**Palletizing arm with vacuum gripper: product brief**

**Who needs it**
- Small glass and panel workshops. Two people now lift each pane from the line onto pallets and racks, and panes and backs suffer.
- They have a forklift, hand tools and no robot specialist.

**What it must do**
- Handle panes from 1,200 × 850 to 1,700 × 1,100 mm, up to 35 kg.
- Put the pane's centre 2.1 m from the arm's turning axis on a pallet 150 mm high, and 1.8 m out on a stack 1.2 m high.
- Serve 270° around itself, slewing at 115°/s with a full load.
- Carry panes level and turn them 90° either way on the pallet.
- Stand panes upright in racks that may be up to 10° out of square to the arm.

**Safety**
- Works behind a fence.
- If power or air fails, an upright pane stays held for 4 minutes.
- Staff can free a trapped person without drive power.

**Site**
- Concrete floor; feet within 850 × 850 mm.
- At most 650 kg, for the forklift.
- 400 V three-phase, 32 A; air at 6 bar.
- Indoors, 5 to 40 °C, glass dust, two shifts a day.
- Other tools must fit an ISO 9409-1-100-6-M8 flange.

**Business**
- 20 a year.
- Works cost up to €40,000 without the control cabinet.
- Tooling up to €50,000 for the whole series.

**Design reasoning**

## What a 35 kg pane asks

At 115°/s and a reach of 2.35 m, the pane feels 2.01² × 2.35 = 9.5 m/s² from slewing alone. I plan all paths to that figure. With friction of 0.5, a level pane then needs 35 × (9.81 + 9.5 / 0.5) = 1,010 N of suction.

The reach is needed both near the floor and at the top of a stack. Two arms of 1,000 and 1,080 mm, kept at least 30° from straight, span 2,009 mm. The shoulder adds 200 and the wrist 140, which gives 2.35 m at pallet height. On a 1.2 m stack the same arms reach 2.04 m.

## Where the motors sit, and what keeps the pane level

| Choice | Option | Verdict |
|---|---|---|
| Elbow drive | Motor and reducer at the elbow | Adds 40 kg there, about 390 N m on the shoulder. Dropping the link returns only about 100, so most of the 330 N m reserve goes |
| | **Crank at the shoulder and a link** | Chosen: the weight stays on the waist |
| Levelling and standing up | One driven pitch joint at the wrist | A turning joint below it spins an upright pane in its own plane, so it can't follow a rack 10° out of square |
| | **Levelling rods, a vertical turning axis, then a tilt axis** | Chosen: level without control, and an upright pane can still yaw |
| Arm material | Ductile iron, same walls | About 100 kg more, and over 500 N m more at the shoulder |
| | **Cast aluminium** | Chosen |

Three parallelograms result. The crank and drive link move the upper arm. The levelling link holds an elbow plate at a fixed attitude, and the upper rod passes that attitude to the wrist.

## Five drives against their loads

| Axis | Motor, ratio | Rated / peak, N m | Need |
|---|---|---|---|
| Waist | 11 N m, 156:1 | 1,450 / 4,300 | 87 kg at the end, at 9.5 m/s²: 1,940; the arm itself adds under 1,000, still below peak |
| Lower arm | 13 N m, 170:1 | 1,870 / 3,900 | about 1,540 of weight |
| Upper arm | 11 N m, 170:1 | 1,560 / 3,900 | 87 kg × 9.81 × 1.08 m = 920; crank and drive link balance most of the arm's own weight, so about 950 in all |
| Turning | 4 N m, 81:1 | 245 / 610 | the largest pane, 12 kg m²: 120 for 10 rad/s² |
| Tilt | 2.4 N m, 107:1 | 205 / 610 | pane 35 × 9.81 × 0.26 = 90; about 120 with the gripper |

At the lower arm, about 127 kg acts at the elbow: 127 × 9.81 × 0.985 = 1,230 N m. The arm and links add the rest. The weights are estimates to be confirmed on the scales. I fit no balancer, since the rated torque covers the load.

All reducers are bought cycloidal units, whose own main bearings carry the tipping loads. At the crank a spherical roller bearing also takes the drive link's pull. The waist unit is hollow, so its motor stands beside it and drives a 98-tooth wheel through a 22-tooth pinion. Every motor has a brake.

## Links that must pass the shoulder

With the arm furthest forward, a straight levelling link would pass 69 mm from the shoulder axis, inside a drum of radius 177. A straight drive link would pass at 117 with the arms open, inside the 167 mm hub. Both are therefore bowed by 200.

The bow costs strength. The shortest crank lever is 250 × sin 22° = 93.7 mm, so peak torque pulls 3,900 / 0.0937 = 41.6 kN. On a 74 × 36 section, 200 mm off the line of pull, that is about 270 MPa, or 290 with the rounded corners. The drive link is therefore ductile iron of grade 700-2, with a yield of 420. The levelling link carries far less and is 65 × 26.

## Pieces, at twenty a year

The tooling limit rules out dies for metre-long arms. Sand castings need only patterns and cores. They ask for at least 1.5° of draft, 3 mm of stock on machined faces and, where hollow, windows through which the cores are held and cleared.

| Pieces | Material | Process |
|---|---|---|
| Waist, both arms, crank, elbow plate, upper rod | A356, hardened | sand cast, milled, bored |
| Base, both bowed links | ductile iron | sand cast, machined |
| Shafts, pivot and drive studs | 42CrMo4 | turned |
| Waist gears | 42CrMo4 | turned, hobbed, hardened, ground |
| Motor adapters, tool flange, cable tube, caps, seal sleeves, stop pin | C45 | turned; sleeves also hardened and ground |
| Wrist, tilt head, cup brackets, manifold, motor spacer, cable clamp | 6061-T6 | milled or turned |
| Gripper plate | 6061-T6 | laser cut, drilled |
| Gripper frame | 6063-T6 profile, 45 × 45 | sawn |
| Floor pads; connector plate, guard and base cover | S235; DC01 | laser cut |
| Tube bush | acetal | turned |
| Stop block | C45 | milled |
| Plate gasket; button seal | foam; silicone | laser cut |
| Brake board | FR4 | etched, components placed |

The lower arm's wall is 18 mm and the upper arm's 11. Slewing twists both across their cable windows. The base can be iron, because its weight loads no axis.

## Holding glass when things fail

The 100 mm cups seal on 92 mm. At −80 kPa four would hold 4 × 6,648 mm² × 0.08 = 2,130 N, twice the planned need. But if the drives fail and the main brakes close at once, the pane may ask 1,970 N, and a flung pane can injure. So the gripper has eight: 8 × 6,648 mm² × 0.08 = 4,250 N, a reserve of 2.2 even then, for about 2 kg more at the end of the arm. The outer four stand 640 × 990 apart, which fits the smallest pane. Each has a tee that feeds an inner cup, 120 beside it.

The ejector and suction valves are open at rest. A 1 l reservoir, with about 0.35 l in tubes and cups, keeps the vacuum. Before each lift the controller allows a leak of at most 0.1 l/min. After 5 minutes 0.5 l has entered and −42 kPa remains: 2,230 N × 0.5 = 1,115 N of grip against 343 N of weight.

## Ends of travel

Cast dogs, and a heel on the crank, meet polyurethane blocks one degree beyond the range of the lower arm, the angle between the arms, and the top of the upper arm. At the waist a steel pin meets buffers on a block on the base. A full-speed hit bends the pin and spares the castings.

## Cables that twist and fold

All lines to the arm enter at a plate on the base's rear, make a loop and rise into the waist through a tube of 62 mm bore, which is fixed to the base. They twist over 1,210 mm, 136° a metre at the end of travel. Free loops at shoulder, elbow and wrist take up the other movements. Inside the arms the lines are tied, and the four windows that they pass have rubber edges.

## Assembly and service

1. Join reducer, waist and base, and set them on the pads.
2. Bolt the shoulder reducers into lower arm and crank, join the two, and lower them between the cheeks.
3. Push in the motor adapters from outside, then the motors.
4. Add upper arm, drive link, wrist, rod, elbow plate and levelling link.
5. Add tilt head and gripper, route the cables, grease, and zero each axis with an 8 mm key or pin.

The connector plate is the service hatch. Each reducer has grease plugs on both sides of its gears.

## Check against the brief

The model that follows doesn't yet have the thicker window corners and crank, the end-stop changes and the rescue sling that are asked for below, and they hold up its release.

| Target | Verdict |
|---|---|
| Panes and 35 kg | Met: cups span 740 × 1,090 over their rims; suction reserve of 4 on planned paths |
| Reach 2.1 m low, 1.8 m high | Met: 2.35 and 2.04 m |
| 270°, 115°/s | Met: 330°; 3,000 rpm / 156 gives 115°/s |
| Level, 90° turns | Met: equal links; ±180° |
| Upright, rack 10° out | Met: 90° tilt with ±15° of yaw |
| Hold 4 minutes | 5 by calculation; to be tested |
| Free a trapped person | To be tested: each brake has a release button, on 24 V with a key in the cabinet, whose buffer must be sized to last through a rescue, but the axes must then be moved by hand through their reducers; sling the arm first. Hands can't lift the 127 kg at the elbow off someone, so a 1 t round sling, not in the model yet, must come with the arm and hang at the gate for the forklift to lift with; the test times it |
| Fence | Site installation; to be tested |
| No robot specialist | Not shown: a key or pin zeroes the axes, but how staff teach new stacks must be settled with the control |
| Feet within 850 mm | Met: 740; the pull of the eight M20 anchors on the concrete must be worked out |
| 650 kg | Met: about 520 |
| 400 V, 32 A; 6 bar | Air met: 6 bar ejector. Current not shown: 12.75 kW of motors is 18.4 A, to which the drives' losses, power factor and peaks must be added |
| Tool flange | Met: six M8 on a 100 mm circle, 63 mm pilot, 8 mm pin |
| Two shifts, dust, temperature | Two shifts missed: the lower arm's window corners have no reserve against fatigue, and the crank has too little. Dust and temperature to be tested |
| Cost and tooling | Not costed: pieces and patterns must be priced before release; sand castings, stock profile and rods instead of a driven levelling joint serve them |

Points that stay open, the first of them a miss:
- The lower arm's window corners see an estimated ±60 MPa against a fatigue limit of 60. This comes first in testing. A crack there could drop arm and pane, so the corners must be thickened until they see at most 60 / 1.5 = 40 MPa; the wall has to be worked out, and its weight comes off the shoulder's 330 N m reserve. The crank sees 51 MPa at rated torque, so its arm must be thickened to reach 40 too. The upper arm's corners must be worked out for the same reserve.
- A full-speed hit on the folded stop may pull 77 kN in the drive link, which takes a set from 60. Link and studs are gauged afterwards, but a deeper link section or a softer folded stop must keep the link from yielding at all.
- At the lower arm's stop the block gives 5.8°, and metal meets at 6.1°. That is too close for the scatter of polyurethane: the stop needs more room before metal meets.
- Only the controller keeps the pane off floor and arms.

design.py (build123d, millimetres) builds the pieces and their assembly, and ends with product, the parts list, where each made piece names the folder of its shop programs. Its other words: bodies: what moves as one, the first standing still; joins: how the copies of a body hold; joints: a tree, each at 0 in the pose drawn; loops: pins that close a linkage; couples: gears, screws, belts and cables; cables: drawn only; order: each copy with the way it comes from, and how far; show: about six seconds of the product at work; stands: false if it is held, hung or bolted down; mounted: what a wall, door or bench holds; yearly: how many are made in a year; spec: the ratings, loads, sizes and flows of such a product; drives: what moves each axis; tools: tool points with their payload; unit: two parts of one bought reducer or screw. Part 1 of 5:

FILE: design.py
"""Palletizing arm with three parallelograms and a tilting vacuum gripper."""

import math
from collections import namedtuple
from functools import cache

from build123d import *


# ---------------------------------------------------------------- linkage
# The arm works in the XZ plane. Its pieces are drawn in XY, with Z along the joint axes toward the levelling side.
SHOULDER = (200, 660)
LOWER_LENGTH, LOWER_ANGLE = 1000, 76
UPPER_LENGTH, UPPER_ANGLE = 1080, -31
CRANK_LENGTH, CRANK_ANGLE = 250, 141
CRANK_LEAD = CRANK_ANGLE - UPPER_ANGLE
LOWER_RANGE, UPPER_RANGE, CRANK_RANGE = (10, 130), (-110, 20), (22, 142)  # the arms from level, the crank from the lower arm
REAR_LENGTH, REAR_ANGLE = 260, 167  # waist lug and the elbow plate's rear arm
FRONT_LENGTH, FRONT_ANGLE = 250, 39  # the elbow plate's front arm and the wrist lug
J4_AHEAD, J4_BELOW = 140, 102  # wrist pivot to the underside of the wrist block
TILT_BELOW = 92  # tool flange to the tilt axis

# ---------------------------------------------------------------- shop sizes
STOCK, DRAFT = 3, 1.5  # machining stock and draft of the castings
LEAD = 1  # lead-in chamfer
SLIP, GRIP, TIGHT = 0.03, 0.01, 0.04  # a spigot is so much under its H7 bore, a bearing journal so much over, a P7 seat in aluminium so much under
WIDE_SLIP = 0.1  # the play of a very wide spigot, or of one that only seals
PITCH = {3: 0.5, 4: 0.7, 5: 0.8, 6: 1, 8: 1.25, 10: 1.5, 12: 1.75, 16: 2}
CLEAR = {3: 3.4, 4: 4.5, 5: 5.5, 6: 6.6, 8: 9, 10: 11, 12: 13.5, 16: 17.5, 20: 22}
HEAD = {3: 5.5, 4: 7, 5: 8.5, 6: 10, 8: 13, 10: 16, 12: 18, 16: 24}  # ISO 4762
SOCKET = {3: 2.5, 4: 3, 5: 4, 6: 5, 8: 6, 10: 8, 12: 10, 16: 14}
SPOTFACE = {4: 8, 5: 10, 6: 11, 8: 15, 10: 18, 12: 20, 16: 30}
SUNK_HEAD = 22.4  # ISO 10642 M10
G18, G14 = (9.73, 0.907), (13.16, 1.337)  # pipe threads G1/8 and G1/4: diameter, pitch
PLUG_THREAD, SOCKET_THREAD = (10, 1), (23, 1)  # DIN 906 grease plugs, M23 servo plugs
SQUEEZE, GLAND = 0.8, 1.3  # an O-ring's groove: depth and width over the cord
PORT, PORT_RING = 8, (9, 2)  # a grease passage, and the O-ring where it crosses a joint
GAUGE = 8  # the key or pin that zeroes an axis

# ---------------------------------------------------------------- bought units
Reducer = namedtuple("Reducer", "flange body carrier length proud back seat pcd count screw carrier_pcd carrier_count carrier_screw bore port")
WAIST_RV = Reducer(348, 296, 250, 105, 8, 50, 75, 322, 12, 12, 200, 12, 12, 76, 114)  # RV-200C size
ARM_RV = Reducer(280, 236, 200, 104, 3, 28, 52, 258, 12, 12, 146, 8, 12, 42, 78)  # RV-160E size
HAND_RV = Reducer(136, 110, 92, 62, 3, 26, 46, 123, 8, 6, 66, 6, 8, 32, 0)  # RV-25N size
CASE_THREAD = 34  # the large reducers' screws hold by 2.5 diameters in the aluminium
J1_RATIO, ARM_RATIO, J4_RATIO, TILT_RATIO = 35, 170, 81, 107
Motor = namedtuple("Motor", "side length flange foot spigot pilot pcd screw shaft reach shoulder key end_screw way cord")
LONG_MOTOR = Motor(130, 300, 130, 12, 110, 5, 145, 8, 22, 55, 12, 36, 8, 1, 2)
STOUT_MOTOR = LONG_MOTOR._replace(side=144, length=240, way=-1)
J4_MOTOR = Motor(80, 240, 80, 8, 70, 3, 90, 6, 19, 35, 6, 22, 6, -1, 1.5)
TILT_MOTOR = J4_MOTOR._replace(length=165)
KEY, KEY_SEAT, KEY_WAY = 6, 3.5, 2.8  # DIN 6885
Bearing = namedtuple("Bearing", "bore outside width")
EYE_BEARING, CRANK_BEARING = Bearing(25, 52, 20.6), Bearing(70, 125, 38)  # 3205, BS2-2214
DRIVE_BEARING, WHEEL_BEARING = Bearing(35, 62, 36), Bearing(80, 100, 10)  # SL04 5007, 61816
ELBOW_BEARING, WRIST_BEARING = Bearing(50, 90, 21.75), Bearing(35, 62, 18)  # 30210, 32007
PLATE_BEARING, PLATE_SEAL, PLATE_SHIM = Bearing(30, 55, 17), Bearing(40, 55, 7), 42  # 32006, its lip seal, and the outside of its DIN 988 shim
TUBE_SEAL, ELBOW_SEAL, WRIST_SEAL = Bearing(70, 90, 10), Bearing(60, 90, 8), Bearing(45, 62, 8)
LOOM_CLIP, WRIST_CLIP, TOOL_CLIP, CLIP_BAND = 40, 16, 12, (15, 3, 1.6)  # DIN 3016 cable clips: bores; width, lined wall, foot

# ---------------------------------------------------------------- base
PAD_D, PAD_T, FOOT_SPAN, FOOT_R, FOOT_TOP = 250, 20, 490, 62, 48
ANCHOR_PCD, ANCHOR_ANGLES = 200, (-45, 45)
FOOT_DOWEL, FOOT_DOWEL_AT = (12, 32), [(-35, 0)]  # two, in opposite feet, bring a lifted robot back to its taught points
BASE_X, BASE_Y, BASE_TOP, BASE_WALL = 290, 320, 122, 12
SCALLOP_R, NOTCH_R, NOTCH_Y, HORN_R = 78, 38, 285, 20
NECK_R, NECK_TOP, WELL_R = 200, 247, 181
ZERO_ANGLE, ZERO_BOSS_R, ZERO_DEEP, DRAIN_Z = 50, 237, 10, 160
COVER_T, COVER_SCREWS = 2, [(x, v * y) for x, y in ((284, 70), (-276, 70), (110, 314), (-110, 314), (0, 241)) for v in (-1, 1)]
SOLE, COVER_SEAT, COVER_PLAY = PAD_T, PAD_T + COVER_T + 1, 2  # the bare feet bear on the pads, and the cover lies in a recess between them
LOOM_LUG, LOOM_LUG_AT, LOOM_LUG_LOW, LOOM_Z = (24, 24), (-148, -85), 68, 82  # holds the loom's clip within a hand's reach of the window
BASE_PAD, BASE_PAD_X, BASE_PAD_TOP = (60, 100), 210, 156  # on the flare, under the stop pin
LIFT_X, LIFT_Y, LIFT_LOW = 110, 285, 88  # four M12 eye bolts lift the robot, and come out afterwards
DECK_LOW, DECK_SEAT, DECK_RIM = 152, 175, 180
TUBE_D, TUBE_BORE, TUBE_FLANGE, TUBE_LIP, TUBE_TOP = 70, 62, 84, 4, 356
TUBE_LOW, BUSH_BORE, BUSH_NOSE, BUSH_PLAY = 138, 60, 6, 0.5
BUSH_FLANGE, BUSH_T, BUSH_PCD, BUSH_WASHER = 118, 6, 102, (5.3, 10, 1)  # ISO 7089 M5
TUBE_COLLAR, TUBE_GROOVE = 13, (WAIST_RV.bore - 4.8, 4, 8)  # seals in the carrier's bore
EARTH_AT = [(-248, 105)]
SPRING_WASHER_OD = 14.8  # outer diameter, greatest
SPRING_WASHER_S = 2  # thickness, pressed flat
SPRING_WASHER_B = 3  # width of the section
RING_TERMINAL_HOLE = 8.4  # hole in the ring
RING_TERMINAL_B = 15  # ring's outer diameter
RING_TERMINAL_T = 1  # ring thickness
RING_TERMINAL_F = 13.7  # from the stud's axis to the sleeve
RING_TERMINAL_H = 13.5  # sleeve length
RING_TERMINAL_BARREL = 5.6  # barrel's outer diameter; its bore is BARREL - 2 T
RING_TERMINAL_BARRELL = 6.2  # barrel length
RING_TERMINAL_SLEEVE = 6.7  # sleeve diameter before crimping
STOP_R, STOP_PIN_D, STOP_PIN, STOP_SOCKET = 270, 30, (215, 295), 72
STOP_X, STOP_SEAT, STOP_BLOCK, STOP_SCREWS, STOP_SUNK = -256, 200, (50, 80, 45), ((0, -14), (0, 14)), 14
BUFFER, BUFFER_AT, BUFFER_STUD = (40, 10), (-3, 23), 10
PANEL_X, PANEL_Z, PANEL, WINDOW = -285, 67, (290, 86, 3), (250, 54)
GASKET_T, GASKET_GAP, MEMBRANE_T, MEMBRANE_GAP, GUARD_T, LAMP_D = 3, 2, 1, 0.85, 2, 4  # free and fitted
PANEL_SCREWS = [(u, v) for u in (-135, 0, 135) for v in (-35, 35)]
POWER_AT, POWER_CUT, POWER_SCREWS = -67, (86, 35), (103, 32)  # Han 16 B bulkhead housing
SIGNAL_AT, SIGNAL_D, AIR_AT, AIR_D = (8, 11), 20, (26, -14), 16
BOARD_AT, BOARD, BOARD_HOLES, BOARD_GAP = 80, (80, 48, 1.6), (72, 40), 11  # the buttons end 1 short of their seal
BOARD_CORNER, BOARD_HOLE, BUTTONS = 1, 3.2, [(u, 0) for u in (-24, -12, 0, 12, 24)]
BOARD_SUPPLY, BOARD_LINES, BOARD_LAMP, BOARD_OUTLETS = (25, -16), (-5, -17), (-24, -15), [(u, 19) for u, _ in BUTTONS]

# ---------------------------------------------------------------- waist
SKIRT_R, SKIRT_LOW, CHAMBER_R, CHAMBER_TOP, WAIST_DECK = 200, DECK_SEAT + WAIST_RV.seat, 168, 326, 350
MODULE, WHEEL_TEETH, PINION_TEETH, BACKLASH = 2, 98, 22, 0.1
WHEEL_LOW, WHEEL_T, WHEEL_BORE, WHEEL_PCD, WHEEL_SUNK = 296, 24, 82, 98, 7
WHEEL_SEAT, WHEEL_SHOULDER, WHEEL_WAY, WHEEL_FLOAT = 8, 85, TUBE_D + 4, 0.5
PINION_T, PINION_HUB, PINION_HUB_D, PINION_HOLE = 30, 14, 36, 60
J1_MOTOR_ANGLE, J1_PAD_D, TUBE_PAD_D, DECK_SPOT = 200, 176, 100, 19
WAIST_PORT, WAIST_PORT_DEEP = (-130, 70), 28  # in the chamber's roof, so that the grease rises over the wheel
SKIRT_PAD, SKIRT_PAD_X, SKIRT_PAD_Z = (40, 150, 84), SKIRT_R + 6, 335  # the flat round the stop pin's lug
CLAMP, CLAMP_LIFT, CLAMP_SCREWS, LANE_PCDS = (90, 40, 12), 16, ((0, -62), (0, 62)), (46, 18)
CLAMP_BORE, CLAMP_GAP, CLAMP_CROSS = 64, 1, 38
CLAMP_WASHER = (6.4, 18, 1.6)  # ISO 7093
DRUM_R, DRUM_FLAT, CHEEK_OUT, CHEEK_POCKET = 178, 172, 215, 194
CHEEK_IN = 154  # as cast, 5 clear of the carriers and 6 of the hubs: only the adapters touch the shoulder pack
CHEEK_ROOT = 24  # the fillet from either cheek into deck and cradle, 5 clear of the hub's lugs
RECESS_D, RECESS_FLOOR = 220, 178
ADAPTER_D, ADAPTER_FLANGE, ADAPTER_T, ADAPTER_PCD, ADAPTER_BORE, ADAPTER_PILOT = 176, 216, 14, 196, 60, 90
CARRIER_FACE, MOTOR_FACE, SPACER_T, SPACER_D = 149, 195, 64, 170
SPACER_NOTCH = 24  # along its underside, for key and grease gun to reach the adapter's plug
STOP_LUG, STOP_LUG_W = (STOP_PIN[1], STOP_PIN[1] + STOP_SOCKET + 8), 60
ZERO_R, ZERO_AT, ZERO_POSE = 153, (140, 79), (90, CRANK_LEAD)  # gauge holes in the cheeks: lower arm upright, upper arm level

# ---------------------------------------------------------------- arm stops
# A dog on the waist runs between two long buffers on the lower arm's hub, and a dog on the crank between two short ones.
# The crank's heel meets a third short one, on the waist, at the top of J3's range. Each is met a degree beyond the range.
# A hit at full speed with 35 kg, counting rotor, weight and the rated drive; the blocks give 3.8 and 1.8 kN a mm:
#   J2            600 J, 18 mm, 68 kN, 5.8 degrees; metal would meet at 6.1
#   arm to arm    380 J, 20 mm, 37 kN, 6.6 degrees; metal would meet at 10
#   top of J3     310 J, 19 mm, 34 kN, 4.3 degrees; the upper rod would meet the wrist at 7
# Dogs and lugs then bear up to 163 MPa, under the castings' 170. The folded stop alone, on its short lever, pulls up to 77 kN in the drive link:
# the link holds that, but takes a set from 60 kN, so it and its studs are gauged after a hit there.
Block = namedtuple("Block", "length screws")
LONG_BUFFER, SHORT_BUFFER = Block(100, ((0, -30), (0, 30))), Block(50, ((0, -13), (0, 13)))
BUFFER_W, BUFFER_H, BUFFER_PLATE, BUFFER_THREAD = 40, 50, 5, 17
OVERRUN, DOG_SPAN = 1, 18  # degrees from the range's end to the buffer, and from a dog's middle to that of the buffer which it touches
Track = namedtuple("Track", "buffer radius z first last")  # the buffers' middles, as angles from the lower arm
WAIST_DOG, WAIST_DOG_TIP, NEAR_TRACK_R, NEAR_TRACK_FLOOR = 224, 47, 153, 41
CRANK_DOG_TIP, FAR_TRACK_FLOOR = -37, -33
NEAR_TRACK = Track(LONG_BUFFER, 175, 97, WAIST_DOG - LOWER_RANGE[1] - OVERRUN - DOG_SPAN, WAIST_DOG - LOWER_RANGE[0] + OVERRUN + DOG_SPAN)
FAR_TRACK = Track(SHORT_BUFFER, 177, -63, CRANK_RANGE[0] - OVERRUN - DOG_SPAN, CRANK_RANGE[1] + OVERRUN + DOG_SPAN)
TRACK_SPARE, TRACK_RIM, LUG_CORNER = 13, 203, 6  # a track's notch runs on so many degrees behind a buffer's middle, into its lug, and out to this radius
HEEL, HEEL_Z, HEEL_T = 60, -108, 54  # the heel's face from the crank pin; its middle and width along the axis
LINK_FLAT = 123  # a flat on the near drum lets the levelling link pass while the forward buffer is squeezed

# ---------------------------------------------------------------- pivots
Eye = namedtuple("Eye", "bearing radius thick lip core clip collar cap")  # clip: the DIN 472 groove
EYE, DRIVE_EYE = Eye(EYE_BEARING, 41, 30, 46, 40, 55, 33, 48), Eye(DRIVE_BEARING, 45, 45, 56, 50, 65, 46, 56)
EYE_LIP, EYE_GAP, CLIP_T, CLIP_GROOVE = 4, 2, 2, 2.15
BOSS_T, CAP_T, CAP_HUB, CAP_THREAD = 25, 7.5, 2.5, 20
PLATE_BACK, TAIL_FACE, TAIL_BACK, DRIVE_SHANK = 150, -78, -128, 40
PLATE_HUB, PLATE_HUB_R, PLATE_SEAT, PLATE_BORE = (-27, 33), 40, 26, 49  # the elbow plate's hub reaches into the lower arm's barrel
PLATE_CAP, PLATE_CAP_HUB = EYE._replace(collar=PLATE_SEAL.bore), 9.5  # the cap's hub is the outer seal's land
Link = namedtuple("Link", "eye width thick")
LEVELLING_LINK, DRIVE_LINK, LINK_BOW = Link(EYE, 65, 26), Link(DRIVE_EYE, 74, 36), 200
LINK_HOLES = [(x, 58) for x in (70, LOWER_LENGTH - 70)]  # clamping holes
ROD_WIDTH, ROD_T, ROD_WEB = 48, 26, 10

# ---------------------------------------------------------------- lower arm and crank
HUB_R, HUB_NEAR, HUB_FAR, HUB_WALL, LOWER_PARTING = 167, 148, -90, (26, 42), 38
POCKET_D, SPIGOT_DEPTH = ARM_RV.flange + 4, 22
CRANK_BEARING_AT, CRANK_FLOAT = -18, 3  # the crank's own reducer sets it endwise, so its journal floats, and the bearing swivels as the cheeks give
CRANK_CORE_END, JOURNAL_CORNER = CRANK_BEARING_AT + CRANK_BEARING.width - 20, 3  # the journal is hollow, and rounded at its root
BARREL_R, BARREL_NEAR, BARREL_FAR = 103, 148, -22
BARREL_CORE, BARREL_BORE = 74, 80  # the 30210's shoulders, clear of its cage
HUB_BOSS, HUB_BOSS_R, HUB_PORT_Z, HUB_PORT_DEEP, HUB_SINK = (176, -55), 16, 72, 75, (13, 5)
LOWER_WALL = 18
LOWER_ROWS = [  # along the arm: front, rear, far side, near side
    (60, -150, 152, -40, 136), (175, -146, 136, -26, 133), (290, -142, 112, -17, 131), (405, -138, 92, -14, 130), (520, -134, 80, -13, 130),
    (635, -128, 85, -13, 130), (750, -119, 98, -13, 130), (865, -108, 104, -13, 131), (980, -96, 96, -14, 134)]
SIDE_SLOTS = [((228, 72), (362, 52)), ((632, 22), (818, 22))]
SLOT_BEVEL = 7
SIDE_SLOT_WIDTH, FRONT_WINDOWS, WINDOW_SIZE, WINDOW_R, WINDOW_MID = 44, (350, 765), (175, 88), 16, 58
GROMMET_T, GROMMET_LIP = 2, 4
LOWER_TIES, TIE_R, TIE_RISE, TIE_SPAN, TIE_HOLE = [(470, 0, -13.3), (640, -55, -13)], 18, 15, 39, 6  # on the far side
CRANK_IN, CRANK_OUT, CRANK_PARTING, CRANK_FLOOR = -93, -147, -104, (-42, -30)
CRANK_BARREL, CRANK_NOTCH, CRANK_STEP = 144, 40, (160, -122)
CRANK_CONE, CRANK_SINK, POCKET_CORNER = (156, -58), (13, 7), 2  # a cone inside the hub's skirt ties the rim to the barrel, round the pocket's corner
FRONT_BOSS, FRONT_BOSS_R = (896, -103), 11  # over the upper window

# ---------------------------------------------------------------- upper arm and wrist
UPPER_NEAR, UPPER_FAR, UPPER_PARTING, UPPER_HUB_R = -24, TAIL_BACK, -102, 78
UPPER_WALL = 11
UPPER_ROWS = [  # along the arm: underside, back, far side, near side
    (-245, 2, 68, -123, -80), (-135, -26, 128, -123, -71), (-25, -45, 188, -123, -44), (85, -12, 224, -123, -30), (195, 48, 227, -123, -30),
    (305, 64, 218, -123, -31), (415, 62, 205, -122, -33), (525, 55, 186, -122, -35), (635, 44, 163, -121, -37), (745, 32, 138, -120, -40),
    (855, 16, 112, -119, -43), (965, -4, 83, -118, -45), (1075, -30, 34, -117, -46)]
UPPER_SLOTS, UPPER_SLOT_WIDTH = [((110, 168), (300, 152)), ((590, 118), (790, 82))], 34
CABLE_IN, CABLE_OUT, INLET, OUTLET, UPPER_WINDOW_MID = 215, 930, (110, 44), (110, 36), -81
UPPER_TIES = [(530, 120, -122), (835, 68, -119.25)]
ELBOW_FLANGE, ELBOW_FLANGE_T, ELBOW_PCD, ELBOW_CORE = 120, 14, 96, 52
ELBOW_CONES, ELBOW_THREAD, SLEEVE_T, SHIM_T = (-8, 99), (45, 1.5), 12, 0.5
ELBOW_FILLET, ELBOW_CONE_CORNER = 1.2, 1.5  # at the shaft's shoulder, and on the 30210 that bears on it
NOSE_R, NOSE_NEAR, NOSE_SEAT = 47, 89, 28
NOSE_CORE, NOSE_BORE = 48, 55  # the 32007's shoulders, clear of its cage
WRIST_NEAR, WRIST_FAR = NOSE_NEAR + 2, UPPER_FAR - 2  # the side plates' inner faces
BLOCK_T, BLOCK_SCREWS, BLOCK_DOWEL, BLOCK_BORE = 45, (85, 120, 155, 190), 102.5, 40
FLANGE_D, FLANGE_T, FLANGE_PCD, FLANGE_PILOT, FLANGE_DOWEL = 125, 22, 100, 63, 8  # ISO 9409-1-100-6-M8
CARRIER_RECESS, FLANGE_PORT_Z = 2, 14
J4_ZERO, TILT_ZERO = [(66, -32)], [(-52, -52)]  # gauge holes

# ---------------------------------------------------------------- gripper
HEAD_D, HEAD_T, EAR_IN, EAR_T, EAR_R, EAR_BOSS, EAR_SCREWS = 150, 20, 52, 25, 72, 84, (-42, 0, 42)
EAR_WIDTH, DOWELS, DOWEL = 142, (-60, 60), (8, 24)  # the dowels pass the peak torque of tilt and J4, 5.1 kN each
DOWEL_SLOT, DOWEL_SLOT_DEEP, DOWEL_PILOT = 10, 14, 7  # the second dowel of each pair stands in a slot that points at the first: the flanks fit, and the spacing is free
LEG_T, LEG_R, LEG_DROP = 22, 68, 105
FOOT_D, FOOT_T, FOOT_PCD = 210, 14, 180
TABLE = (345, 281, 12)
PROFILE, SLOT, SLOT_LIP, SLOT_DEEP = 45, 10, 4.5, 13.5
END_BAR, END_Y, RAIL_X, CROSS_Y = 700, 450, 150, 118
END_CAP_T, END_CAP_PIN = 3, (10.1, 10)  # the pin's crush ribs, which take up the core's scatter, are left out
RAIL, CROSSBAR = 2 * END_Y - PROFILE, 2 * RAIL_X - PROFILE
TABLE_SCREWS = [(x, y) for x in (-RAIL_X, -60, 60, RAIL_X) for y in (-CROSS_Y, CROSS_Y)]
CUP_X, INNER_CUP_X, CUP_OUT, CUP_D, CUP_H = 320, 200, 45, 100, 24
TEE_MOUTH, SIDE_MOUTH = 30, 20  # the push-in tees' height, and how far their side tubes' sockets reach
BRACKET_W, BRACKET_T, BRACKET_SCREWS, BRACKET_SUNK, STEM_D, STEM_DROP = 54, 20, ((-13, 0), (13, 0)), 12, 16, 41
CORNER, CORNER_T, CORNER_HOLE = 42, 8, 26
WASHER = (8.4, 16, 1.6)  # ISO 7089 M8
MANIFOLD, MANIFOLD_AT, MANIFOLD_PORTS, MANIFOLD_SCREWS = (36, 170, 24), (-132, 0), [(5, 21 * k) for k in range(-3, 4)], ((-11, -52), (-11, 52))
GALLERIES = (48, 111)  # from its two ends: ejector, reservoir and valve; switch, cups and valve
VALVE, VALVE_AT, VALVE_SCREWS, VALVE_COILS = (92, 24, 30), (116, -93), ((-39, 0), (39, 0)), (12, 27)
RESERVOIR, RESERVOIR_X, RESERVOIR_FEET, RESERVOIR_FOOT = (85, 200), 10, (90, 108), (20, 3)  # under the gripper plate, between the crossbars
TUBE_CLIPS, END_CLIPS, CLIP_RISE = (260, 380), 215, 7
TOOL_CLIP_AT = [(0, -116)]
PANE = (1100, 1690, 5)


# ================================================================ places
def polar(length, angle, start=(0, 0)):
    return (start[0] + length * math.cos(math.radians(angle)), start[1] + length * math.sin(math.radians(angle)))


def circle_of(pcd, count, first=0, centre=(0, 0)):
    return [polar(pcd / 2, first + 360 * k / count, centre) for k in range(count)]


def corners(width, height, centre=(0, 0)):
    return [(centre[0] + u * width / 2, centre[1] + v * height / 2) for u in (-1, 1) for v in (-1, 1)]


def arm_frame(point, angle=0):
    return Plane.XZ.location * Pos(*point) * Rot(0, 0, angle)


FLIP, ORIGIN = Rot(180, 0, 0), ((0, 0),)


def top(z, spots=ORIGIN, frame=Location()):
    """Places on a face that looks along +Z of the frame."""
    return [frame * Pos(x, y, z) for x, y in spots]


def under(z, spots=ORIGIN, frame=Location()):
    """Places on a face that looks along -Z of the frame."""
    return [place * FLIP for place in top(z, spots, frame)]


def radial(radius, angle, z):
    """A place on a drum about Z, looking outward."""
    return Rot(0, 0, angle) * Pos(radius, 0, z) * Rot(0, 90, 0)


def buffer_point(radius, angle, way, out, ahead):
    """A point so far outward and ahead of the middle of a buffer that faces anticlockwise (way 1) or clockwise (-1) round the shoulder."""
    return polar(ahead, angle + 90 * way, polar(radius + out, angle))


def buffer_seat(radius, angle, way, back, z, rising):
    """A buffer's place on a cast flank, so far behind a radius; the flank leans with the draft, and Y lies along the joint's axis."""
    return Pos(*buffer_point(radius, angle, way, 0, -back), z) * Rot(0, 0, angle + 90 * way + 90) * Rot(90 - rising * DRAFT, 0, 0)


def draft_over(z0, z1):
    return abs(z1 - z0) * math.tan(math.radians(DRAFT))


def track_ends(track):
    return (track.first, 1), (track.last, -1)


def case_holes(rv):
    return circle_of(rv.pcd, rv.count, 180 / rv.count)


def carrier_holes(rv):
    return circle_of(rv.carrier_pcd, rv.carrier_count, 180 / rv.carrier_count)


def motor_holes(motor, centre=(0, 0)):
    return circle_of(motor.pcd, 4, 45, centre)


ELBOW = polar(LOWER_LENGTH, LOWER_ANGLE, SHOULDER)
WRIST = polar(UPPER_LENGTH, UPPER_ANGLE, ELBOW)
REAR, FRONT = polar(REAR_LENGTH, REAR_ANGLE), polar(FRONT_LENGTH, FRONT_ANGLE)
LUG, CRANK_PIN = polar(REAR_LENGTH, REAR_ANGLE, SHOULDER), polar(CRANK_LENGTH, CRANK_ANGLE, SHOULDER)
TAIL, CRANK_END = polar(CRANK_LENGTH, CRANK_LEAD), (CRANK_LENGTH, 0)
BARREL, NOSE = (LOWER_LENGTH, 0), (UPPER_LENGTH, 0)
J1_MOTOR = polar(MODULE * (WHEEL_TEETH + PINION_TEETH) / 2, J1_MOTOR_ANGLE)
FEET = corners(FOOT_SPAN, FOOT_SPAN)
J4_X, BLOCK_LOW = WRIST[0] + J4_AHEAD, WRIST[1] - J4_BELOW
FLANGE_Z = BLOCK_LOW - HAND_RV.seat - FLANGE_T
TILT_Z = FLANGE_Z - TILT_BELOW
TABLE_Z = TILT_Z - LEG_DROP - FOOT_T
LEG_FACE = EAR_IN - HAND_RV.seat + CARRIER_RECESS

SIDE, AT_SHOULDER, AT_ELBOW, AT_WRIST = arm_frame((0, 0)), arm_frame(SHOULDER), arm_frame(ELBOW), arm_frame(WRIST)
AT_LOWER, AT_UPPER, AT_CRANK = arm_frame(SHOULDER, LOWER_ANGLE), arm_frame(ELBOW, UPPER_ANGLE), arm_frame(SHOULDER, CRANK_ANGLE)
AT_BLOCK, AT_FLANGE, AT_TILT, AT_TABLE = Pos(J4_X, 0, BLOCK_LOW), Pos(J4_X, 0, FLANGE_Z), arm_frame((J4_X, TILT_Z)), Pos(J4_X, 0, TABLE_Z)
AT_PANEL = Plane((PANEL_X, 0, PANEL_Z), x_dir=(0, -1, 0), z_dir=(-1, 0, 0)).location
PANEL_SEAT = AT_PANEL * Pos(0, 0, -GASKET_GAP)
CHEEKS = [AT_SHOULDER, AT_SHOULDER * Rot(0, 180, 0)]
ADAPTER_HOLES, ELBOW_HOLES, WHEEL_HOLES = circle_of(ADAPTER_PCD, 12, 15), circle_of(ELBOW_PCD, 6), circle_of(WHEEL_PCD, 6)
FLANGE_HOLES, FLANGE_PIN, FOOT_HOLES = circle_of(FLANGE_PCD, 6), [polar(FLANGE_PCD / 2, 90)], circle_of(FOOT_PCD, 6, 30)
LEG_HOLES, LEG_DOWELS = ([(x, LEG_T / 2 - LEG_FACE) for x in row] for row in (EAR_SCREWS, DOWELS))
NEAR_SCREWS = [(x, BLOCK_T / 2 - J4_BELOW) for x in BLOCK_SCREWS]
FAR_SCREWS, WRIST_DOWEL = NEAR_SCREWS[:3], [(BLOCK_DOWEL, BLOCK_T / 2 - J4_BELOW)]
BLOCK_SIDE = AT_BLOCK.inverse() * AT_WRIST  # the side plates' frame, seen from the wrist block
HEAD_SIDE = AT_FLANGE.inverse() * AT_TILT  # the tilt frame, seen from the head plate
EAR_HOLES, EAR_DOWELS = ([(x, TILT_BELOW - HEAD_T / 2) for x in row] for row in (EAR_SCREWS, DOWELS))
LEG_SOLE = Plane((0, -LEG_DROP, 0), x_dir=(1, 0, 0), z_dir=(0, 1, 0)).location
SOLE_HOLES, SOLE_DOWELS = (under(0, [(x, LEG_T / 2) for x in row], LEG_SOLE) for row in (EAR_SCREWS, DOWELS))
J4_CARRIER_HOLES = circle_of(HAND_RV.carrier_pcd, HAND_RV.carrier_count)
LIFT_HOLES, PADS = corners(2 * LIFT_X, 2 * LIFT_Y), [Pos(x, y) * Rot(0, 0, math.degrees(math.atan2(y, x))) for x, y in FEET]
FOOT_DOWELS, BUSH_HOLES = [under(SOLE, FOOT_DOWEL_AT, place)[0] for place in PADS[::3]], circle_of(BUSH_PCD, 3)
LOOM_CLIP_AT = Plane((LOOM_LUG_AT[0] - LOOM_LUG[0] / 2 + draft_over(DECK_LOW, LOOM_Z), LOOM_LUG_AT[1], LOOM_Z), x_dir=(0, 1, 0), z_dir=(-1, 0, 0)).location * Rot(-DRAFT, 0, 0)
BUFFERS = [Plane((BUFFER_AT[0], v * STOP_BLOCK[1] / 2, BUFFER_AT[1]), z_dir=(0, v, 0)).location for v in (-1, 1)]
NEAR_SEATS, FAR_SEATS = ([buffer_seat(track.radius, *end, BUFFER_H / 2, track.z, rising) for end in track_ends(track)] for track, rising in ((NEAR_TRACK, 1), (FAR_TRACK, -1)))
HEEL_STOP = (CRANK_LENGTH, CRANK_LEAD + UPPER_RANGE[1] + OVERRUN, -1)
HEEL_SEAT = AT_SHOULDER * buffer_seat(*HEEL_STOP, HEEL + BUFFER_H, HEEL_Z, 1)
CHEEK_ZEROS = [polar(ZERO_R, ZERO_AT[0]), polar(ZERO_R, 180 - ZERO_AT[1])]
HUB_ZERO, CRANK_ZERO = polar(ZERO_R, ZERO_AT[0] - ZERO_POSE[0]), ZERO_AT[1] - ZERO_POSE[1]
# Each reducer has a grease plug on either side of its gears, so that new grease drives the old through
DRAIN, DRAIN_DEEP, ADAPTER_PORT = [polar(WAIST_RV.port, ZERO_ANGLE)], ZERO_BOSS_R - WAIST_RV.port + 2, [(0, -ARM_RV.port)]
BASE_PLUG, WAIST_PLUG = radial(ZERO_BOSS_R, ZERO_ANGLE, DRAIN_Z), Pos(*WAIST_PORT, WAIST_DECK)
HUB_PLUG, CRANK_PLUG = radial(HUB_BOSS[0] + HUB_BOSS_R - HUB_SINK[1], HUB_BOSS[1], HUB_PORT_Z), radial(CRANK_BARREL + 1, 30, -70)
FLANGE_PLUG = radial(FLANGE_D / 2, 150, FLANGE_PORT_Z)
BLOCK_PLUG, EAR_PLUG = Plane((-75, 0, 29), z_dir=(-1, 0, 0)).location, radial(EAR_BOSS / 2, 0, 33)


# ================================================================ features
def turned(*profile, arc=360):
    """A solid of revolution about Z, from +X on, through (radius, z) points; a third number rounds that corner."""
    with BuildPart() as part:
        with BuildSketch(Plane.XZ) as section:
            Polygon(*[point[:2] for point in profile], align=None)
            for r, z, corner in (point for point in profile if len(point) == 3):
                fillet(section.vertices().sort_by_distance((r, z, 0))[0], corner)
        revolve(axis=Axis.Z, revolution_arc=arc)
    return part.part


def stepped(*steps, lead=0):
    """The (radius, z) outline of a shaft from (diameter, from, to) steps, rising in z, with its outside corners chamfered."""
    points = []
    for k, (d, z0, z1) in enumerate(steps):
        low = lead if k == 0 or steps[k - 1][0] < d - 2 * lead else 0
        high = lead if k == len(steps) - 1 or steps[k + 1][0] < d - 2 * lead else 0
        points += [(d / 2 - low, z0)] * bool(low) + [(d / 2, z0 + low), (d / 2, z1 - high)] + [(d / 2 - high, z1)] * bool(high)
    return points


def shaft(*steps, lead=0):
    return turned((0, steps[0][1]), *stepped(*steps, lead=lead), (0, steps[-1][2]))


def belt(*wheels):
    """The face inside a band that runs anticlockwise round (x, y, radius) wheels; it passes inside those of negative radius."""
    runs = []
    for (x0, y0, r0), (x1, y1, r1) in zip(wheels, wheels[1:] + wheels[:1]):
        way = math.degrees(math.atan2(y1 - y0, x1 - x0) - math.asin((r1 - r0) / math.hypot(x1 - x0, y1 - y0)))
        runs.append((polar(r0, way - 90, (x0, y0)), polar(r1, way - 90, (x1, y1)), polar(1, way)))
    edges = []
    for (start, end, way), (onward, _, _) in zip(runs, runs[1:] + runs[:1]):
        edges.append(Edge.make_line(start, end))
        if math.dist(end, onward) > 1e-6:
            edges.append(Edge.make_tangent_arc(end, way, onward))
    return Face(Wire(edges))


def disc(radius, centre=(0, 0)):
    return Pos(*centre) * Face(Wire.make_circle(radius))


def pad(face, z0, z1, edge=0, draft=DRAFT):
    """A drafted prism that has the face's size at z0 and narrows to z1, where its edge is rounded."""
    with BuildPart() as part:
        extrude(face, abs(z1 - z0), dir=(0, 0, 1), taper=draft)
        if edge:
            fillet(part.faces().sort_by(Axis.Z)[-1].edges(), edge)
    solid = part.part.solid()
    return Pos(0, 0, z0) * (solid if z1 > z0 else solid.mirror(Plane.XY))


def slab(face, z0, parting, z1, edge=0):
    """A cast prism, drafted both ways from the parting."""
    return pad(face, parting, z1, edge).fuse(pad(face, parting, z0, edge))


def drum(radius, z0, parting, z1, edge=0, centre=(0, 0)):
    """A cast cylinder, drafted both ways from the parting."""
    lean = math.tan(math.radians(DRAFT))
    with BuildPart() as part:
        with BuildSketch(Plane.XZ) as half:
            Polygon((0, z0), (radius - lean * (parting - z0), z0), (radius, parting), (radius - lean * (z1 - parting), z1), (0, z1), align=None)
            if edge:
                fillet([v for v in half.vertices() if 0 < v.X < radius - 1e-6], edge)
        revolve(axis=Axis.Z)
    return Pos(*centre) * Rot(0, 0, 200) * part.part


def beam(rows, parting, corner, wall=0):
    """A box beam along X through (x, y0, y1, z0, z1) rows, with round corners and drafted flanks; with wall, the room inside it."""
    lean, sections = math.tan(math.radians(DRAFT)), []
    for x, y0, y1, z0, z1 in rows:
        y0, y1, z0, z1, r = y0 + wall, y1 - wall, z0 + wall, z1 - wall, corner - wall * 0.6
        low, high = lean * (parting - z0), lean * (z1 - parting)
        outline = belt((y1, parting, 0), (y1 - high - r, z1 - r, r), (y0 + high + r, z1 - r, r), (y0, parting, 0), (y0 + low + r, z0 + r, r), (y1 - low - r, z0 + r, r))
        sections.append(Plane.YZ.offset(x) * outline.outer_wire())
    return Solid.make_loft(sections)


def slot_between(a, b, width):
    return belt((*a, width / 2), (*b, width / 2))


def oblong(width, height, radius, centre=(0, 0)):
    x, y = width / 2 - radius, height / 2 - radius
    return belt(*[(centre[0] + u * x, centre[1] + v * y, radius) for u, v in ((1, 1), (-1, 1), (-1, -1), (1, -1))])


def prism(face, z0, z1):
    return Solid.extrude(Pos(0, 0, z0) * face, (0, 0, z1 - z0))


def point_of(d):
    return d / 2 / math.tan(math.radians(70))


def tap_drill(d, pitch=None):
    return round(d - (pitch or PITCH[d]), 1)


def tapped(d, depth, pitch=None, drilled=None):
    """A blind tapped hole below z = 0; the drill goes three pitches deeper."""
    core, drilled = tap_drill(d, pitch), drilled or depth + 3 * (pitch or PITCH[d])
    return turned((0, 0), (d / 2, 0), (d / 2, -depth), (core / 2, -depth), (core / 2, -drilled), (0, -drilled - point_of(core)))


def hole(d, depth, above=0):
    return shaft((d, -depth, above))


def blind(d, depth):
    return turned((0, 0), (d / 2, 0), (d / 2, -depth), (0, -depth - point_of(d)))


def dowel_hole(d, depth):
    return turned((0, 0), (d / 2, 0), (d / 2, -depth), (d / 2 - 0.05, -depth), (d / 2 - 0.05, -depth - 1), (0, -depth - 1 - point_of(d - 0.1)))


def seat(d, depth, lead=LEAD):
    """A bore below z = 0 with its lead-in."""
    return turned((0, 0), (d / 2 + lead, 0), (d / 2, -lead), (d / 2, -depth), (0, -depth))


def sealed_seat(d, depth, cord):
    """A spigot's bore with a recess at its mouth, in which the flange squeezes an O-ring."""
    return hole(d + 2 * GLAND * cord, SQUEEZE * cord).fuse(Pos(0, 0, -SQUEEZE * cord) * seat(d, depth - SQUEEZE * cord, 0.2 * cord))


def motor_seat(motor):
    return sealed_seat(motor.spigot, motor.pilot + 1, motor.cord)


def tie_holes(ties):
    return [place for x, y, z in ties for place in under(z, [(x, y - TIE_SPAN / 2), (x, y + TIE_SPAN / 2)])]


def buffer_holes(buffer, seats):
    return [place for seat in seats for place in top(0, buffer.screws, seat)]


def counterbored(screw, through, sunk, above=0):
    return shaft((CLEAR[screw], -through, -sunk), (SPOTFACE[screw], -sunk, above))


def countersunk(through):
    return hole(CLEAR[10], through).fuse(turned((0, 0), (SUNK_HEAD / 2, 0), (0, -SUNK_HEAD / 2)))


def faced(d, above=2 * STOCK):
    """What a facing cut takes off above z = 0."""
    return shaft((d, 0, above))


def plug_port(depth):
    return tapped(PLUG_THREAD[0], 12, PLUG_THREAD[1], depth)


def plug_sink(d, depth):
    """Drilled above z = 0, so that a plug in a round boss begins where the wall is full."""
    return turned((0, -d / 2 / math.tan(math.radians(59))), (d / 2, 0), (d / 2, depth), (0, depth))


def cross_port(depth):
    """A plug's port that is drilled on to a passage, with a point of 118 degrees."""
    r = tap_drill(*PLUG_THREAD) / 2
    return plug_port(depth).fuse(turned((0, -depth), (r, -depth), (0, -depth - r / math.tan(math.radians(59)))))


def sealed_port(depth):
    """A grease passage with the recess of its O-ring."""
    return hole(PORT_RING[0] + 2 * GLAND * PORT_RING[1], SQUEEZE * PORT_RING[1]).fuse(blind(PORT, depth))


def zero_slot(inner, rim, angle):
    """The outline of a slot for the gauge, from a radius out through a rim."""
    return slot_between(polar(inner, angle), polar(rim + GAUGE, angle), GAUGE)


def pierced(face, *holes):
    """A flat outline with round holes, given as (diameter, spots)."""
    with BuildSketch() as flat:
        add(face)
        for d, spots in holes:
            with Locations(*spots):
                Circle(d / 2, mode=Mode.SUBTRACT)
    return flat.face()


def sheet(face, thickness):
    with BuildPart() as part:
        extrude(face, thickness, dir=(0, 0, 1))
    return part.part


def cut(tool, places):
    with Locations(*places):
        add(tool, mode=Mode.SUBTRACT)


def eye_bore(eye=EYE):
    """The seat of a pivot's bearing, entered at z = 0: circlip groove, bearing, lip."""
    floor, clip = eye.thick - EYE_LIP, eye.thick - EYE_LIP - eye.bearing.width
    return seat(eye.bearing.outside, floor).fuse(hole(eye.lip, eye.thick), shaft((eye.clip, -clip, CLIP_GROOVE - clip)))


def gear_outline(teeth):
    """Involute teeth of 20 degrees, the first one on +X."""
    pitch = MODULE * teeth / 2
    base, root, tip = pitch * math.cos(math.radians(20)), pitch - 1.25 * MODULE, pitch + MODULE
    involute = lambda r: math.sqrt(max(r * r / base**2 - 1, 0)) - math.acos(min(base / r, 1))
    half = lambda r: math.degrees((math.pi * MODULE / 2 - BACKLASH) / (2 * pitch) + involute(pitch) - involute(r))
    start, edges = max(base, root), []
    for k in range(teeth):
        a, step = 360 * k / teeth, 360 / teeth
        for side in (-1, 1):
            edges.append(Edge.make_three_point_arc(*[polar(r, a + side * half(r)) for r in (start, (start + tip) / 2, tip)]))
            if start > root:
                edges.append(Edge.make_line(polar(root, a + side * half(root)), polar(start, a + side * half(start))))
        edges.append(Edge.make_three_point_arc(*[polar(tip, a + t * half(tip)) for t in (-1, 0, 1)]))
        edges.append(Edge.make_three_point_arc(polar(root, a + half(root)), polar(root, a + step / 2), polar(root, a + step - half(root))))
    face = Face(Wire(edges))
    return face if face.normal_at().Z > 0 else -face


# ================================================================ base
def make_floor_pad():
    with BuildPart() as part:
        extrude(disc(PAD_D / 2), PAD_T)
        cut(hole(16, PAD_T), top(PAD_T))  # M16
        cut(hole(CLEAR[20], PAD_T), top(PAD_T, [polar(ANCHOR_PCD / 2, a) for a in ANCHOR_ANGLES]))  # M20 floor anchors
        cut(hole(FOOT_DOWEL[0], PAD_T), top(PAD_T, FOOT_DOWEL_AT))
    return part.part


def base_outline(inset=0, rear=0):
    """A plate with a scallop round each foot and a notch in each side."""
    horn, foot = HORN_R - inset * 0.6, FOOT_SPAN / 2
    x, y, shift = BASE_X - HORN_R, BASE_Y - HORN_R, inset * 0.4
    quarter = [(x - shift, 142 - shift, horn), (foot + 8, foot + 8, -SCALLOP_R - inset), (150 - shift, y - shift, horn), (66 + shift, y - shift, horn)]
    half = quarter + [(0, NOTCH_Y, -NOTCH_R - inset)] + [(-u + rear * (u == x - shift), v, r) for u, v, r in quarter[::-1]]
    return belt(*half, *[(u, -v, r) for u, v, r in half[::-1]])


def foot_outlines():
    return [belt((x, y, FOOT_R), (0.76 * x, 0.76 * y, FOOT_R + 8)) for x, y in FEET]


@cache
def base_skin():
    low = SOLE - STOCK
    with BuildPart() as part:
        add(pad(base_outline(), low, BASE_TOP, 8, 2))
        add([pad(foot, low, FOOT_TOP + 2, 6, 2) for foot in foot_outlines()])
        fillet(part.edges(Select.NEW), 6)
        with BuildSketch(Plane.XZ) as neck:  # the flare and the neck round the reducer
            Polygon((0, BASE_TOP - 5), (236, BASE_TOP - 5), (236, BASE_TOP + 2), (NECK_R + 3, 182), (NECK_R, NECK_TOP), (0, NECK_TOP), align=None)
            fillet(neck.vertices().filter_by(lambda v: v.Y == 182), 70)
        revolve(axis=Axis.Z)
        add(pad(oblong(86, 92, 14, (STOP_X + 18, 0)), BASE_TOP - 10, STOP_SEAT + STOCK, 3))  # tower of the stop block
        add(pad(slot_between(polar(190, ZERO_ANGLE), polar(ZERO_BOSS_R - 21, ZERO_ANGLE), 44), BASE_TOP - 10, 228, 6))  # boss of the zero slot and the drain
        add(pad(oblong(*BASE_PAD, 12, (BASE_PAD_X, 0)), BASE_TOP - 10, BASE_PAD_TOP, 5))
        add(turned((0, DECK_SEAT + STOCK), (120, DECK_SEAT + STOCK), (122, DECK_RIM), (138, DECK_RIM), (146, 166, 6), (WELL_R, 166, 8), (WELL_R + 3, NECK_TOP), (0, NECK_TOP)), mode=Mode.SUBTRACT)
        add(pad(slot_between(polar(140, ZERO_ANGLE), polar(WELL_R, ZERO_ANGLE), 24), DRAIN_Z, DRAIN_Z + 12, 4))  # rib over the drain
    return part.part


@cache
def base_hollow():
    with BuildPart() as part:
        add(pad(base_outline(BASE_WALL, rear=9), SOLE - STOCK, BASE_TOP - BASE_WALL - 2, 5, 2))
        add(turned((0, 90), (222, 90), (220, BASE_TOP - BASE_WALL), (198, DECK_LOW - 2, 10), (0, DECK_LOW - 2)))
        add(pad(oblong(90, 56, 10, (STOP_X + 34, 0)), 90, DECK_LOW + 4, 6))
        add(pad(oblong(*LOOM_LUG, 4, LOOM_LUG_AT), DECK_LOW, LOOM_LUG_LOW, 1.5), mode=Mode.SUBTRACT)
        for x, y in LIFT_HOLES:  # bosses of the eye bolts
            add(pad(slot_between((x, y), (x, math.copysign(BASE_Y, y)), 40), BASE_TOP - BASE_WALL, LIFT_LOW, 5), mode=Mode.SUBTRACT)
    return part.part


def base_window(reach):
    """The seat of the connector plate, and the window behind it, through which the loom is unclipped and a line is changed."""
    return PANEL_SEAT * prism(oblong(PANEL[0] + 40, 124, 2, (0, 8)), 0, reach).fuse(prism(oblong(*WINDOW, 9), -24, 0))

def make_base():
    with BuildPart() as part:
        add(base_skin())
        add(base_hollow(), mode=Mode.SUBTRACT)
        split(bisect_by=Plane.XY.offset(SOLE))
        add(prism(base_outline(-COVER_PLAY), SOLE, COVER_SEAT), mode=Mode.SUBTRACT)
        cut(tapped(5, 10), under(COVER_SEAT, COVER_SCREWS))
        cut(blind(FOOT_DOWEL[0], FOOT_DOWEL[1] / 2 + 2), FOOT_DOWELS)
        cut(counterbored(16, FOOT_TOP, 0, 4), top(FOOT_TOP, FEET))
        cut(seat(WAIST_RV.carrier, DECK_RIM - DECK_SEAT, 0), top(DECK_RIM))
        cut(seat(TUBE_FLANGE + 1, TUBE_LIP, 0.5).fuse(hole(TUBE_D, 30)), top(DECK_SEAT))
        cut(counterbored(WAIST_RV.carrier_screw, 30, 0, 4), under(DECK_LOW, carrier_holes(WAIST_RV)))
        cut(faced(BUSH_FLANGE + 4), under(DECK_LOW))
        cut(tapped(5, 11), under(DECK_LOW, BUSH_HOLES))
        add(prism(oblong(70, 110, 5, (STOP_X + 5, 0)), STOP_SEAT, STOP_SEAT + 6), mode=Mode.SUBTRACT)
        cut(tapped(12, 22), top(STOP_SEAT, STOP_SCREWS, Pos(STOP_X, 0)))
        add(base_window(20), mode=Mode.SUBTRACT)
        cut(tapped(5, 8.5), top(0, PANEL_SCREWS, PANEL_SEAT))
        cut(hole(8, 2 * BASE_WALL), top(BASE_TOP, EARTH_AT))  # M8 through
        cut(tapped(12, 22), top(BASE_TOP, LIFT_HOLES))
        cut(tapped(6, 12), [LOOM_CLIP_AT])
        cut(sealed_port(DECK_SEAT - DRAIN_Z), top(DECK_SEAT, DRAIN))
        cut(cross_port(DRAIN_DEEP), [BASE_PLUG])
        add(prism(zero_slot(NECK_R - 4, NECK_R, ZERO_ANGLE), NECK_TOP - ZERO_DEEP, NECK_TOP), mode=Mode.SUBTRACT)
    return part.part


def cover_face():
    return pierced(base_outline(), (CLEAR[5], COVER_SCREWS))


def make_base_cover():
    """Bedded in sealant, it is the base's floor and stays on: the connector plate is the service hatch."""
    return sheet(cover_face(), COVER_T)


def make_stop_block():
    """Low, so that it meets only the end of the stop pin and leaves the rest free to bend."""
    with BuildPart() as part:
        extrude(oblong(*STOP_BLOCK[:2], 5), STOP_BLOCK[2])
        cut(counterbored(12, STOP_BLOCK[2], STOP_SUNK), top(STOP_BLOCK[2], STOP_SCREWS))
        cut(tapped(8, BUFFER_STUD + 2), BUFFERS)
    return part.part


STOP_PIN_STEPS = [(STOP_PIN_D - SLIP, STOP_PIN[0] - STOP_PIN[1], STOP_SOCKET)]


def make_stop_pin():
    """Meets a buffer at 166 degrees. A hit at full speed bends it, which spares block and casting, and it is changed."""
    with BuildPart() as part:
        add(shaft(*STOP_PIN_STEPS, lead=LEAD))
        cut(tapped(10, 20), top(STOP_SOCKET))
    return part.part


def panel_face():
    on_board = lambda spots: [(BOARD_AT + u, v) for u, v in spots]
    return pierced(oblong(*PANEL[:2], 6) - oblong(*POWER_CUT, 3, (POWER_AT, 0)), (CLEAR[5], PANEL_SCREWS), (CLEAR[4], corners(*POWER_SCREWS, (POWER_AT, 0))), (SIGNAL_D + 0.5, [SIGNAL_AT]),
                   (AIR_D + 0.5, [AIR_AT]), (CLEAR[3], on_board(corners(*BOARD_HOLES))), (9, on_board(BUTTONS)), (LAMP_D, on_board([BOARD_LAMP])))


def gasket_face():
    return pierced(oblong(*PANEL[:2], 6) - oblong(*WINDOW, 9), (CLEAR[5], PANEL_SCREWS))


def membrane_face():
    return pierced(oblong(*BOARD[:2], 4), (CLEAR[3], corners(*BOARD_HOLES)))


def guard_face():
    return pierced(membrane_face() - slot_between(BUTTONS[0], BUTTONS[-1], 14), (LAMP_D, [BOARD_LAMP]))


def make_connector_plate():
    return sheet(panel_face(), PANEL[2])


def make_plate_gasket():
    return sheet(gasket_face(), GASKET_T)


def make_button_seal():
    """The buttons are pressed through it, and the lamp shines through."""
    return sheet(membrane_face(), MEMBRANE_T)


def make_button_guard():
    return sheet(guard_face(), GUARD_T)


def make_brake_board():
    with BuildPart() as part:
        extrude(oblong(*BOARD[:2], BOARD_CORNER), BOARD[2])
        cut(hole(BOARD_HOLE, BOARD[2]), top(BOARD[2], corners(*BOARD_HOLES)))
    return part.part


def cable_tube_outline():
    return stepped((TUBE_D - SLIP, TUBE_LOW - DECK_SEAT, -TUBE_LIP), (TUBE_FLANGE, -TUBE_LIP, 0), (WAIST_RV.bore - WIDE_SLIP, 0, TUBE_COLLAR),
                   (TUBE_D - SLIP, TUBE_COLLAR, TUBE_TOP - DECK_SEAT), lead=LEAD)


def make_cable_tube():
    outline = cable_tube_outline()
    with BuildPart() as part:
        add(turned((TUBE_BORE / 2, outline[0][1] + LEAD), (TUBE_BORE / 2 + LEAD, outline[0][1]), *outline, (TUBE_BORE / 2 + 2, outline[-1][1]), (TUBE_BORE / 2, outline[-1][1] - 2)))
        add(ring(TUBE_GROOVE[0], TUBE_FLANGE, *TUBE_GROOVE[1:]), mode=Mode.SUBTRACT)
    return part.part


BUSH_D, BUSH_SEAT, BUSH_DEEP = BUSH_BORE + 4 * BUSH_NOSE + 2, TUBE_D + BUSH_PLAY, DECK_LOW - TUBE_LOW + BUSH_PLAY
BUSH_LOW = -BUSH_DEEP - BUSH_NOSE - 2


def make_tube_bush():
    """Rounds the tube's mouth, where the cables turn. z = 0 is screwed to the base's deck, and the seat has play, warm or cold."""
    with BuildPart() as part:
        add(turned((BUSH_BORE / 2, BUSH_LOW, BUSH_NOSE), (BUSH_D / 2, BUSH_LOW, BUSH_NOSE), (BUSH_D / 2, -BUSH_T), (BUSH_FLANGE / 2, -BUSH_T), (BUSH_FLANGE / 2, 0), (BUSH_BORE / 2, 0)))
        cut(seat(BUSH_SEAT, BUSH_DEEP), top(0))
        cut(hole(CLEAR[5], BUSH_T), top(0, BUSH_HOLES))
    return part.part


# ================================================================ waist
WHEEL_JOURNAL = (CHAMBER_TOP - WHEEL_LOW, CHAMBER_TOP - WHEEL_LOW + WHEEL_BEARING.width)


def make_j1_wheel():
    """Its hub runs in a bearing in the waist, which takes the pinion's side force."""
    with BuildPart() as part:
        extrude(gear_outline(WHEEL_TEETH), WHEEL_T)
        add(shaft((WHEEL_SHOULDER, 0, WHEEL_JOURNAL[0]), (WHEEL_BEARING.bore + GRIP, *WHEEL_JOURNAL), lead=0.5))
        cut(seat(WHEEL_BORE, WHEEL_SEAT).fuse(hole(WHEEL_WAY, WHEEL_JOURNAL[1])), under(0))
        cut(counterbored(6, WHEEL_T, WHEEL_SUNK), top(WHEEL_T, WHEEL_HOLES))
    return part.part


def keyway(motor, z0, z1):
    return prism(Pos(motor.shaft / 4 + KEY_WAY / 2, 0) * Face.make_rect(motor.shaft / 2 + KEY_WAY, KEY), z0, z1)


def make_j1_pinion():
    high = PINION_T + PINION_HUB
    with BuildPart() as part:
        extrude(gear_outline(PINION_TEETH), PINION_T)
        add(shaft((PINION_HUB_D, PINION_T, high)))
        cut(seat(LONG_MOTOR.shaft, high, 0.5), top(high))
        add(keyway(LONG_MOTOR, 0, high), mode=Mode.SUBTRACT)
    return part.part


def cheek_outline(grow=0):
    return belt((*SHOULDER, DRUM_R + 4 + grow), (-62, 468, 40 + grow), (-62, 312, 40 + grow), (28, 330, 58 + grow))


@cache
def waist_skin():
    """Both cheeks and the cradle between them as one block, on the skirt."""
    with BuildPart() as part:
        add(SIDE * slab(cheek_outline(), -CHEEK_OUT, 0, CHEEK_OUT, 24))
        add(turned((0, SKIRT_LOW - STOCK), (SKIRT_R, SKIRT_LOW - STOCK), (SKIRT_R, 425), (0, 425)))
        fillet(part.edges(Select.NEW), 20)
        add(SIDE * pad(belt((*LUG, EYE.radius + 6), (-45, 500, 30), (170, 790, 42)), 0, PLATE_BACK + BOSS_T - 3, 5))
        add(SIDE * pad(disc(EYE.radius - 3, LUG), PLATE_BACK, PLATE_BACK + BOSS_T + STOCK))
        add(SIDE * slab(oblong(*SKIRT_PAD[:2], 8, (SKIRT_PAD_X - SKIRT_PAD[0] / 2, SKIRT_PAD_Z)), -SKIRT_PAD[2] / 2, 0, SKIRT_PAD[2] / 2, 4))
        low, high = STOP_LUG[0] - STOCK, STOP_LUG[1] + STOCK
        add(SIDE * slab(belt((STOP_R + 16, low + 14, 14), (STOP_R + 16, high - 14, 14), (228, high + 20, -20), (185, high + 18, 14), (185, low - 16, 14), (232, low - 26, -26)), -STOP_LUG_W / 2, 0, STOP_LUG_W / 2, 10))
        for side in (1, -1):
            add(SIDE * pad(belt((24, 314, 14), (186, 460, 14), (122, 476, 14), (-56, 366, 14), (-56, 314, 14)), side * (CHEEK_OUT + 1), side * (CHEEK_OUT - 34), 5, 6), mode=Mode.SUBTRACT)
            add(SIDE * pad(disc(RECESS_D / 2 - STOCK, SHOULDER), side * (CHEEK_OUT + 1), side * (RECESS_FLOOR + STOCK)), mode=Mode.SUBTRACT)
    return part.part


def dog_corners(track, angle, root, inner, outer, r):
    """The rounded corners of a dog at an angle, whose flanks meet a track's buffers squarely, from so far inside their middle to so far outside."""
    ahead = BUFFER_H / 2 - draft_over(root, track.z) + r
    return [(*buffer_point(track.radius, angle - way * DOG_SPAN, way, out, ahead), r) for way, out in ((1, r - inner), (1, outer - r), (-1, outer - r), (-1, r - inner))]


def waist_dog():
    """A buttress on the near cheek and the deck; its head stands in the track of the lower arm's hub."""
    root, deck = CHEEK_POCKET + 1, WAIST_DECK - SHOULDER[1]
    tip, crown, _, chin = dog_corners(NEAR_TRACK, WAIST_DOG, root, BUFFER_W / 2 + 3, BUFFER_W / 2 + 4, 8)
    throat = buffer_point(NEAR_TRACK.radius, WAIST_DOG + DOG_SPAN, -1, BUFFER_W / 2 + 2, BUFFER_H / 2 - draft_over(root, NEAR_TRACK.z) - 8)
    return pad(belt(tip, crown, (-144, deck, 8), (-96, deck + 6, 8), (-108, -202, 20), (*throat, -8), chin), root, WAIST_DOG_TIP, 3)


def heel_post():
    """A buttress on the far cheek and the deck, for the buffer under the crank's heel."""
    root, deck = -CHEEK_POCKET - 1, WAIST_DECK - SHOULDER[1]
    head = [(*buffer_point(*HEEL_STOP, out, draft_over(root, HEEL_Z) - HEEL - BUFFER_H - 6), 6) for out in (-BUFFER_W / 2, BUFFER_W / 2)]
    return pad(belt(*head, (-206, deck - 2, 6), (-170, deck - 2, 6)), root, HEEL_Z + HEEL_T / 2, 2)


@cache
def waist_trough():
    """The room between the cheeks and round the stops, with the pockets in the cheeks' inner faces and the rough bores of the drums."""
    with BuildPart() as part:
        add(SIDE * slab(belt((410, 880, 30), (-205, 880, 30), (-205, WAIST_DECK + 32, 30), (78, WAIST_DECK + 52, 50), (204, 415, -20), (410, 465, 30)), -CHEEK_IN, 0, CHEEK_IN, CHEEK_ROOT))
        add(AT_SHOULDER * drum(ADAPTER_D / 2 - STOCK, -CHEEK_OUT - 30, 0, CHEEK_OUT + 30))
        for side in (1, -1):
            add(SIDE * pad(belt((-64, 414, 14), (60, 494, 14), (8, 590, 14), (-64, 468, 14)), side * (CHEEK_IN - 1), side * CHEEK_POCKET, 6, 3))
        for cheek, zero in zip(CHEEKS, CHEEK_ZEROS):  # a groove lightens each drum, save at the gauge hole and the dog
            add(cheek * turned((126, CHEEK_IN - 1), (128, CHEEK_POCKET, 10), (158, CHEEK_POCKET, 14), (162, CHEEK_IN - 1)))
            add(cheek * pad(disc(16, zero), CHEEK_POCKET + 1, CHEEK_IN), mode=Mode.SUBTRACT)
        add([AT_SHOULDER * waist_dog(), AT_SHOULDER * heel_post()], mode=Mode.SUBTRACT)
        add(SIDE * pad(disc(22, LUG), CHEEK_IN + 1, PLATE_BACK - 2), mode=Mode.SUBTRACT)
        flat = oblong(150, 40, 3, (0, DRUM_FLAT + 20))
        add(AT_SHOULDER * prism(flat, -CHEEK_OUT - 20, CHEEK_OUT + 20))  # flats to stand on while it is bored
        add(arm_frame(SHOULDER, LINK_FLAT - 90) * prism(flat, PLATE_BACK + BOSS_T - 2, CHEEK_OUT + 20))
    return part.part
